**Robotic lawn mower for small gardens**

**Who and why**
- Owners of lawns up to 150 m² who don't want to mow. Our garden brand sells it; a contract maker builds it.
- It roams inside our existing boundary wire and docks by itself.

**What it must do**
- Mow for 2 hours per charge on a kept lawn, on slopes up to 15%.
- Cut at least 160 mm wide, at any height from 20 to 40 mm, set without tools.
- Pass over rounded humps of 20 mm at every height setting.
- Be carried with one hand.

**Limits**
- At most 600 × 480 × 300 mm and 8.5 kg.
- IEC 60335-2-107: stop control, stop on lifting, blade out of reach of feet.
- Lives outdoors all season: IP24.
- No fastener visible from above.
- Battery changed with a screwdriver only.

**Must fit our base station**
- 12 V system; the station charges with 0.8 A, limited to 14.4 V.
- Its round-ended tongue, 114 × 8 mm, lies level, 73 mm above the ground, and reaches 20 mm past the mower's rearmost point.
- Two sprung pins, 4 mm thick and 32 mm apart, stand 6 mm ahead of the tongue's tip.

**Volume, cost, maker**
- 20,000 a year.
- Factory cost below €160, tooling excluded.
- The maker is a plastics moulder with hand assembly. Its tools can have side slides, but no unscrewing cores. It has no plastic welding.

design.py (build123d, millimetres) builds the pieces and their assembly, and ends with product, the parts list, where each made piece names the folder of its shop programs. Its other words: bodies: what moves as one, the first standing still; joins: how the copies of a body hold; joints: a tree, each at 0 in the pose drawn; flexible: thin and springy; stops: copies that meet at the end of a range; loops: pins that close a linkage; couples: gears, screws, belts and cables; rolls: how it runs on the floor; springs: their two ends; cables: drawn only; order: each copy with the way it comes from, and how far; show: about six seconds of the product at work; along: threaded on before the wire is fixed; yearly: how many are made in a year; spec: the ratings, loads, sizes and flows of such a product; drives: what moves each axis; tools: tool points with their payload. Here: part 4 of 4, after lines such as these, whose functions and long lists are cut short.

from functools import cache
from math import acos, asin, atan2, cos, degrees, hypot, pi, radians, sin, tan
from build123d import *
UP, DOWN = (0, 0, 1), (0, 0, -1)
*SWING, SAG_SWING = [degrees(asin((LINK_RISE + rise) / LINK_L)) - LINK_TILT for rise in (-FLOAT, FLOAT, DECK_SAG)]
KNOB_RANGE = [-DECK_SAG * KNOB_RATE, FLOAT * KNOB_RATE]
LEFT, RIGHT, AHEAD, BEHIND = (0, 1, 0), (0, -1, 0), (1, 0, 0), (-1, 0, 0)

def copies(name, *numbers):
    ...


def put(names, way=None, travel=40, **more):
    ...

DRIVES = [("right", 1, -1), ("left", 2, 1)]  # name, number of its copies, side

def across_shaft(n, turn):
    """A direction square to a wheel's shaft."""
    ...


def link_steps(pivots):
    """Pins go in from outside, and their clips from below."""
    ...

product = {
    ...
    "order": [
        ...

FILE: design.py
        {"group": "blade motor", "steps": [
            put(["Blade motor-1", "Blade rotor-1"]), put("Motor plate-1", DOWN), put(copies("Blade motor screw", 1, 2), DOWN), put("Blade hub-1", DOWN), put("Hub screw-1", DOWN)]},
        {"group": "deck", "steps": [
            put("Deck-1"), put("@blade motor", DOWN, 120),
            put("Cleaner-1", DOWN, 50), put("Cleaner retainer-1", DOWN, 50), put("Motor cap-1", UP, 80), put(copies("Motor cap screw", 1, 2, 3), UP), put("Blade-1", DOWN), put(copies("Blade screw", 1, 2), DOWN),
            put("Lower link-1", BEHIND), *link_steps([2]), put("Upper link-1", BEHIND), *link_steps([3])]},
        {"group": "panel", "steps": [put("Panel-1"), put(copies("Light pipe", 1, 2, 3), UP, 12), put(["Stop button-1", "Start button-1"], DOWN), put("Panel board-1", DOWN), put(copies("Panel screw", 1, 2, 3), DOWN)]},
        {"group": "shell", "steps": [
            put("Hood-1"), put(["Left grille-1", "Right grille-1"], DOWN), put(copies("Grille screw", 1, 2, 3, 4), DOWN), put("@panel", DOWN, 50), put(copies("Panel screw", 4, 5), DOWN),
            put("Key socket-1", DOWN), put(copies("Socket screw", 1, 2), DOWN), put("Handle scoop-1", DOWN, 70), put("Body-1", DOWN, 150), put(copies("Hood screw", *range(1, 7)), DOWN)]},
        {"group": "port", "steps": [put("Charging port-1"), put(copies("Charging contact", 1, 2), BEHIND), put(copies("Contact screw", 1, 2), BEHIND)]},
        {"group": "skid", "steps": [put("Skid-1"), put("Skid magnet-1", UP, 10)]},
        {"group": "tie", "steps": [put("Tie clip-1"), put(copies("Tie link", 1, 2), AHEAD, 20), put("Tie pin-2", RIGHT, 15), put("Small E-clip-2", DOWN, 8)]},
        {"group": "belly", "steps": [
            put("Belly-1"), put("Lift sensor-1", UP), put(copies("Sensor screw", 1, 2), UP), put("Skid spring-1", DOWN), put("@skid", DOWN, 50),
            put(copies("Skid washer", 1, 2, 3, 4), UP), put(copies("Skid screw", 1, 2, 3, 4), UP), put("@port", UP), put(copies("Port screw", 1, 2), AHEAD, 15),
            put("Battery-1", UP, 80), put("Battery pad-1", UP), put("Battery strap-1", UP, 100), put(copies("Strap screw", 1, 2), UP)]},
        {"group": "lid", "steps": [put("Lid-1"), put("Lid gasket-1", DOWN), put(["Panel grommet-1", "Vent plug-1"], UP, 10)]},
        {"group": "key", "steps": [put("Disabling key-1"), put("Fuse-1", DOWN)]},
        put("Chassis-1"), put(["Main board-1", "Sensor board-1"], UP, 70), put(copies("Board screw", *range(1, 8)), UP),
        put(copies("Loop coil", 1, 2), DOWN), put(copies("Coil screw", 1, 2), DOWN), put([*copies("Coil grommet", 1, 2), "Power grommet-2", "Charge grommet-1"], DOWN, 10),
        *(step for _, n, side in DRIVES for step in (put(f"@gearmotor {n}", (0, side, 0), 80), put(copies("Gear case screw", *range(4 * n - 3, 4 * n + 1)), (0, side, 0), 50))),
        put("Height cam-1", RIGHT, 35), put("Friction washer-1", LEFT, 30), put("Knob spring-1", LEFT, 30),
        put("@deck", path=[[-4, 0, 0], [0, 0, -150]]), *link_steps([1, 0]),
        put("Deck spring-1", RIGHT, 15), put("Deck spring-2", LEFT, 15),  # each is stretched and hooked into its two holes
        put("Power grommet-1", DOWN, 10), put("@lid", UP), put(copies("Lid screw", *range(1, 9)), UP),
        put("@shell", UP, 200), put(copies("Body screw", 1, 2, 3, 4), DOWN, 60), put("Height knob-1", LEFT, 85), put("Knob screw-1", LEFT, 80),
        put("@belly", DOWN, 140), put(copies("Belly screw", 1, 2, 3, 4), DOWN, 110), put("@tie", DOWN, 30), put("Clip screw-1", DOWN), put("Tie pin-1", RIGHT, 15), put("Small E-clip-1", DOWN, 8),
        *(step for _, n, side in DRIVES for step in (
            put(f"@wheel {n}", (0, side, 0), 50), put(f"Wheel washer-{n}", (0, side, 0)), put(f"Wheel clip-{n}", across_shaft(n, 180), 16), put(f"Wheel cap-{n}", (0, side, 0), 50))),
        put("@key", UP, 45),
    ],
    "show": [{"move": {"height knob": KNOB_RANGE[1] / 2, "deck float": -13.9}, "seconds": 1},
             {"move": {"roll": 300, "blade": 2160}, "seconds": 1.5, "steady": True},
             {"move": {"roll": 450, "blade": 3600, "deck float": SWING[1] - 1}, "seconds": 0.8, "steady": True},
             {"move": {"roll": 600, "blade": 5040, "deck float": -13.9}, "seconds": 0.8, "steady": True},
             {"move": {"roll": 400}, "seconds": 1},
             {"move": {"height knob": 0, "deck float": 0}, "seconds": 1}],
    "spec": {"size": [530, 420, 260], "grams": 7500, "volts": 12, "ip": 24, "run_hours": 2},
}
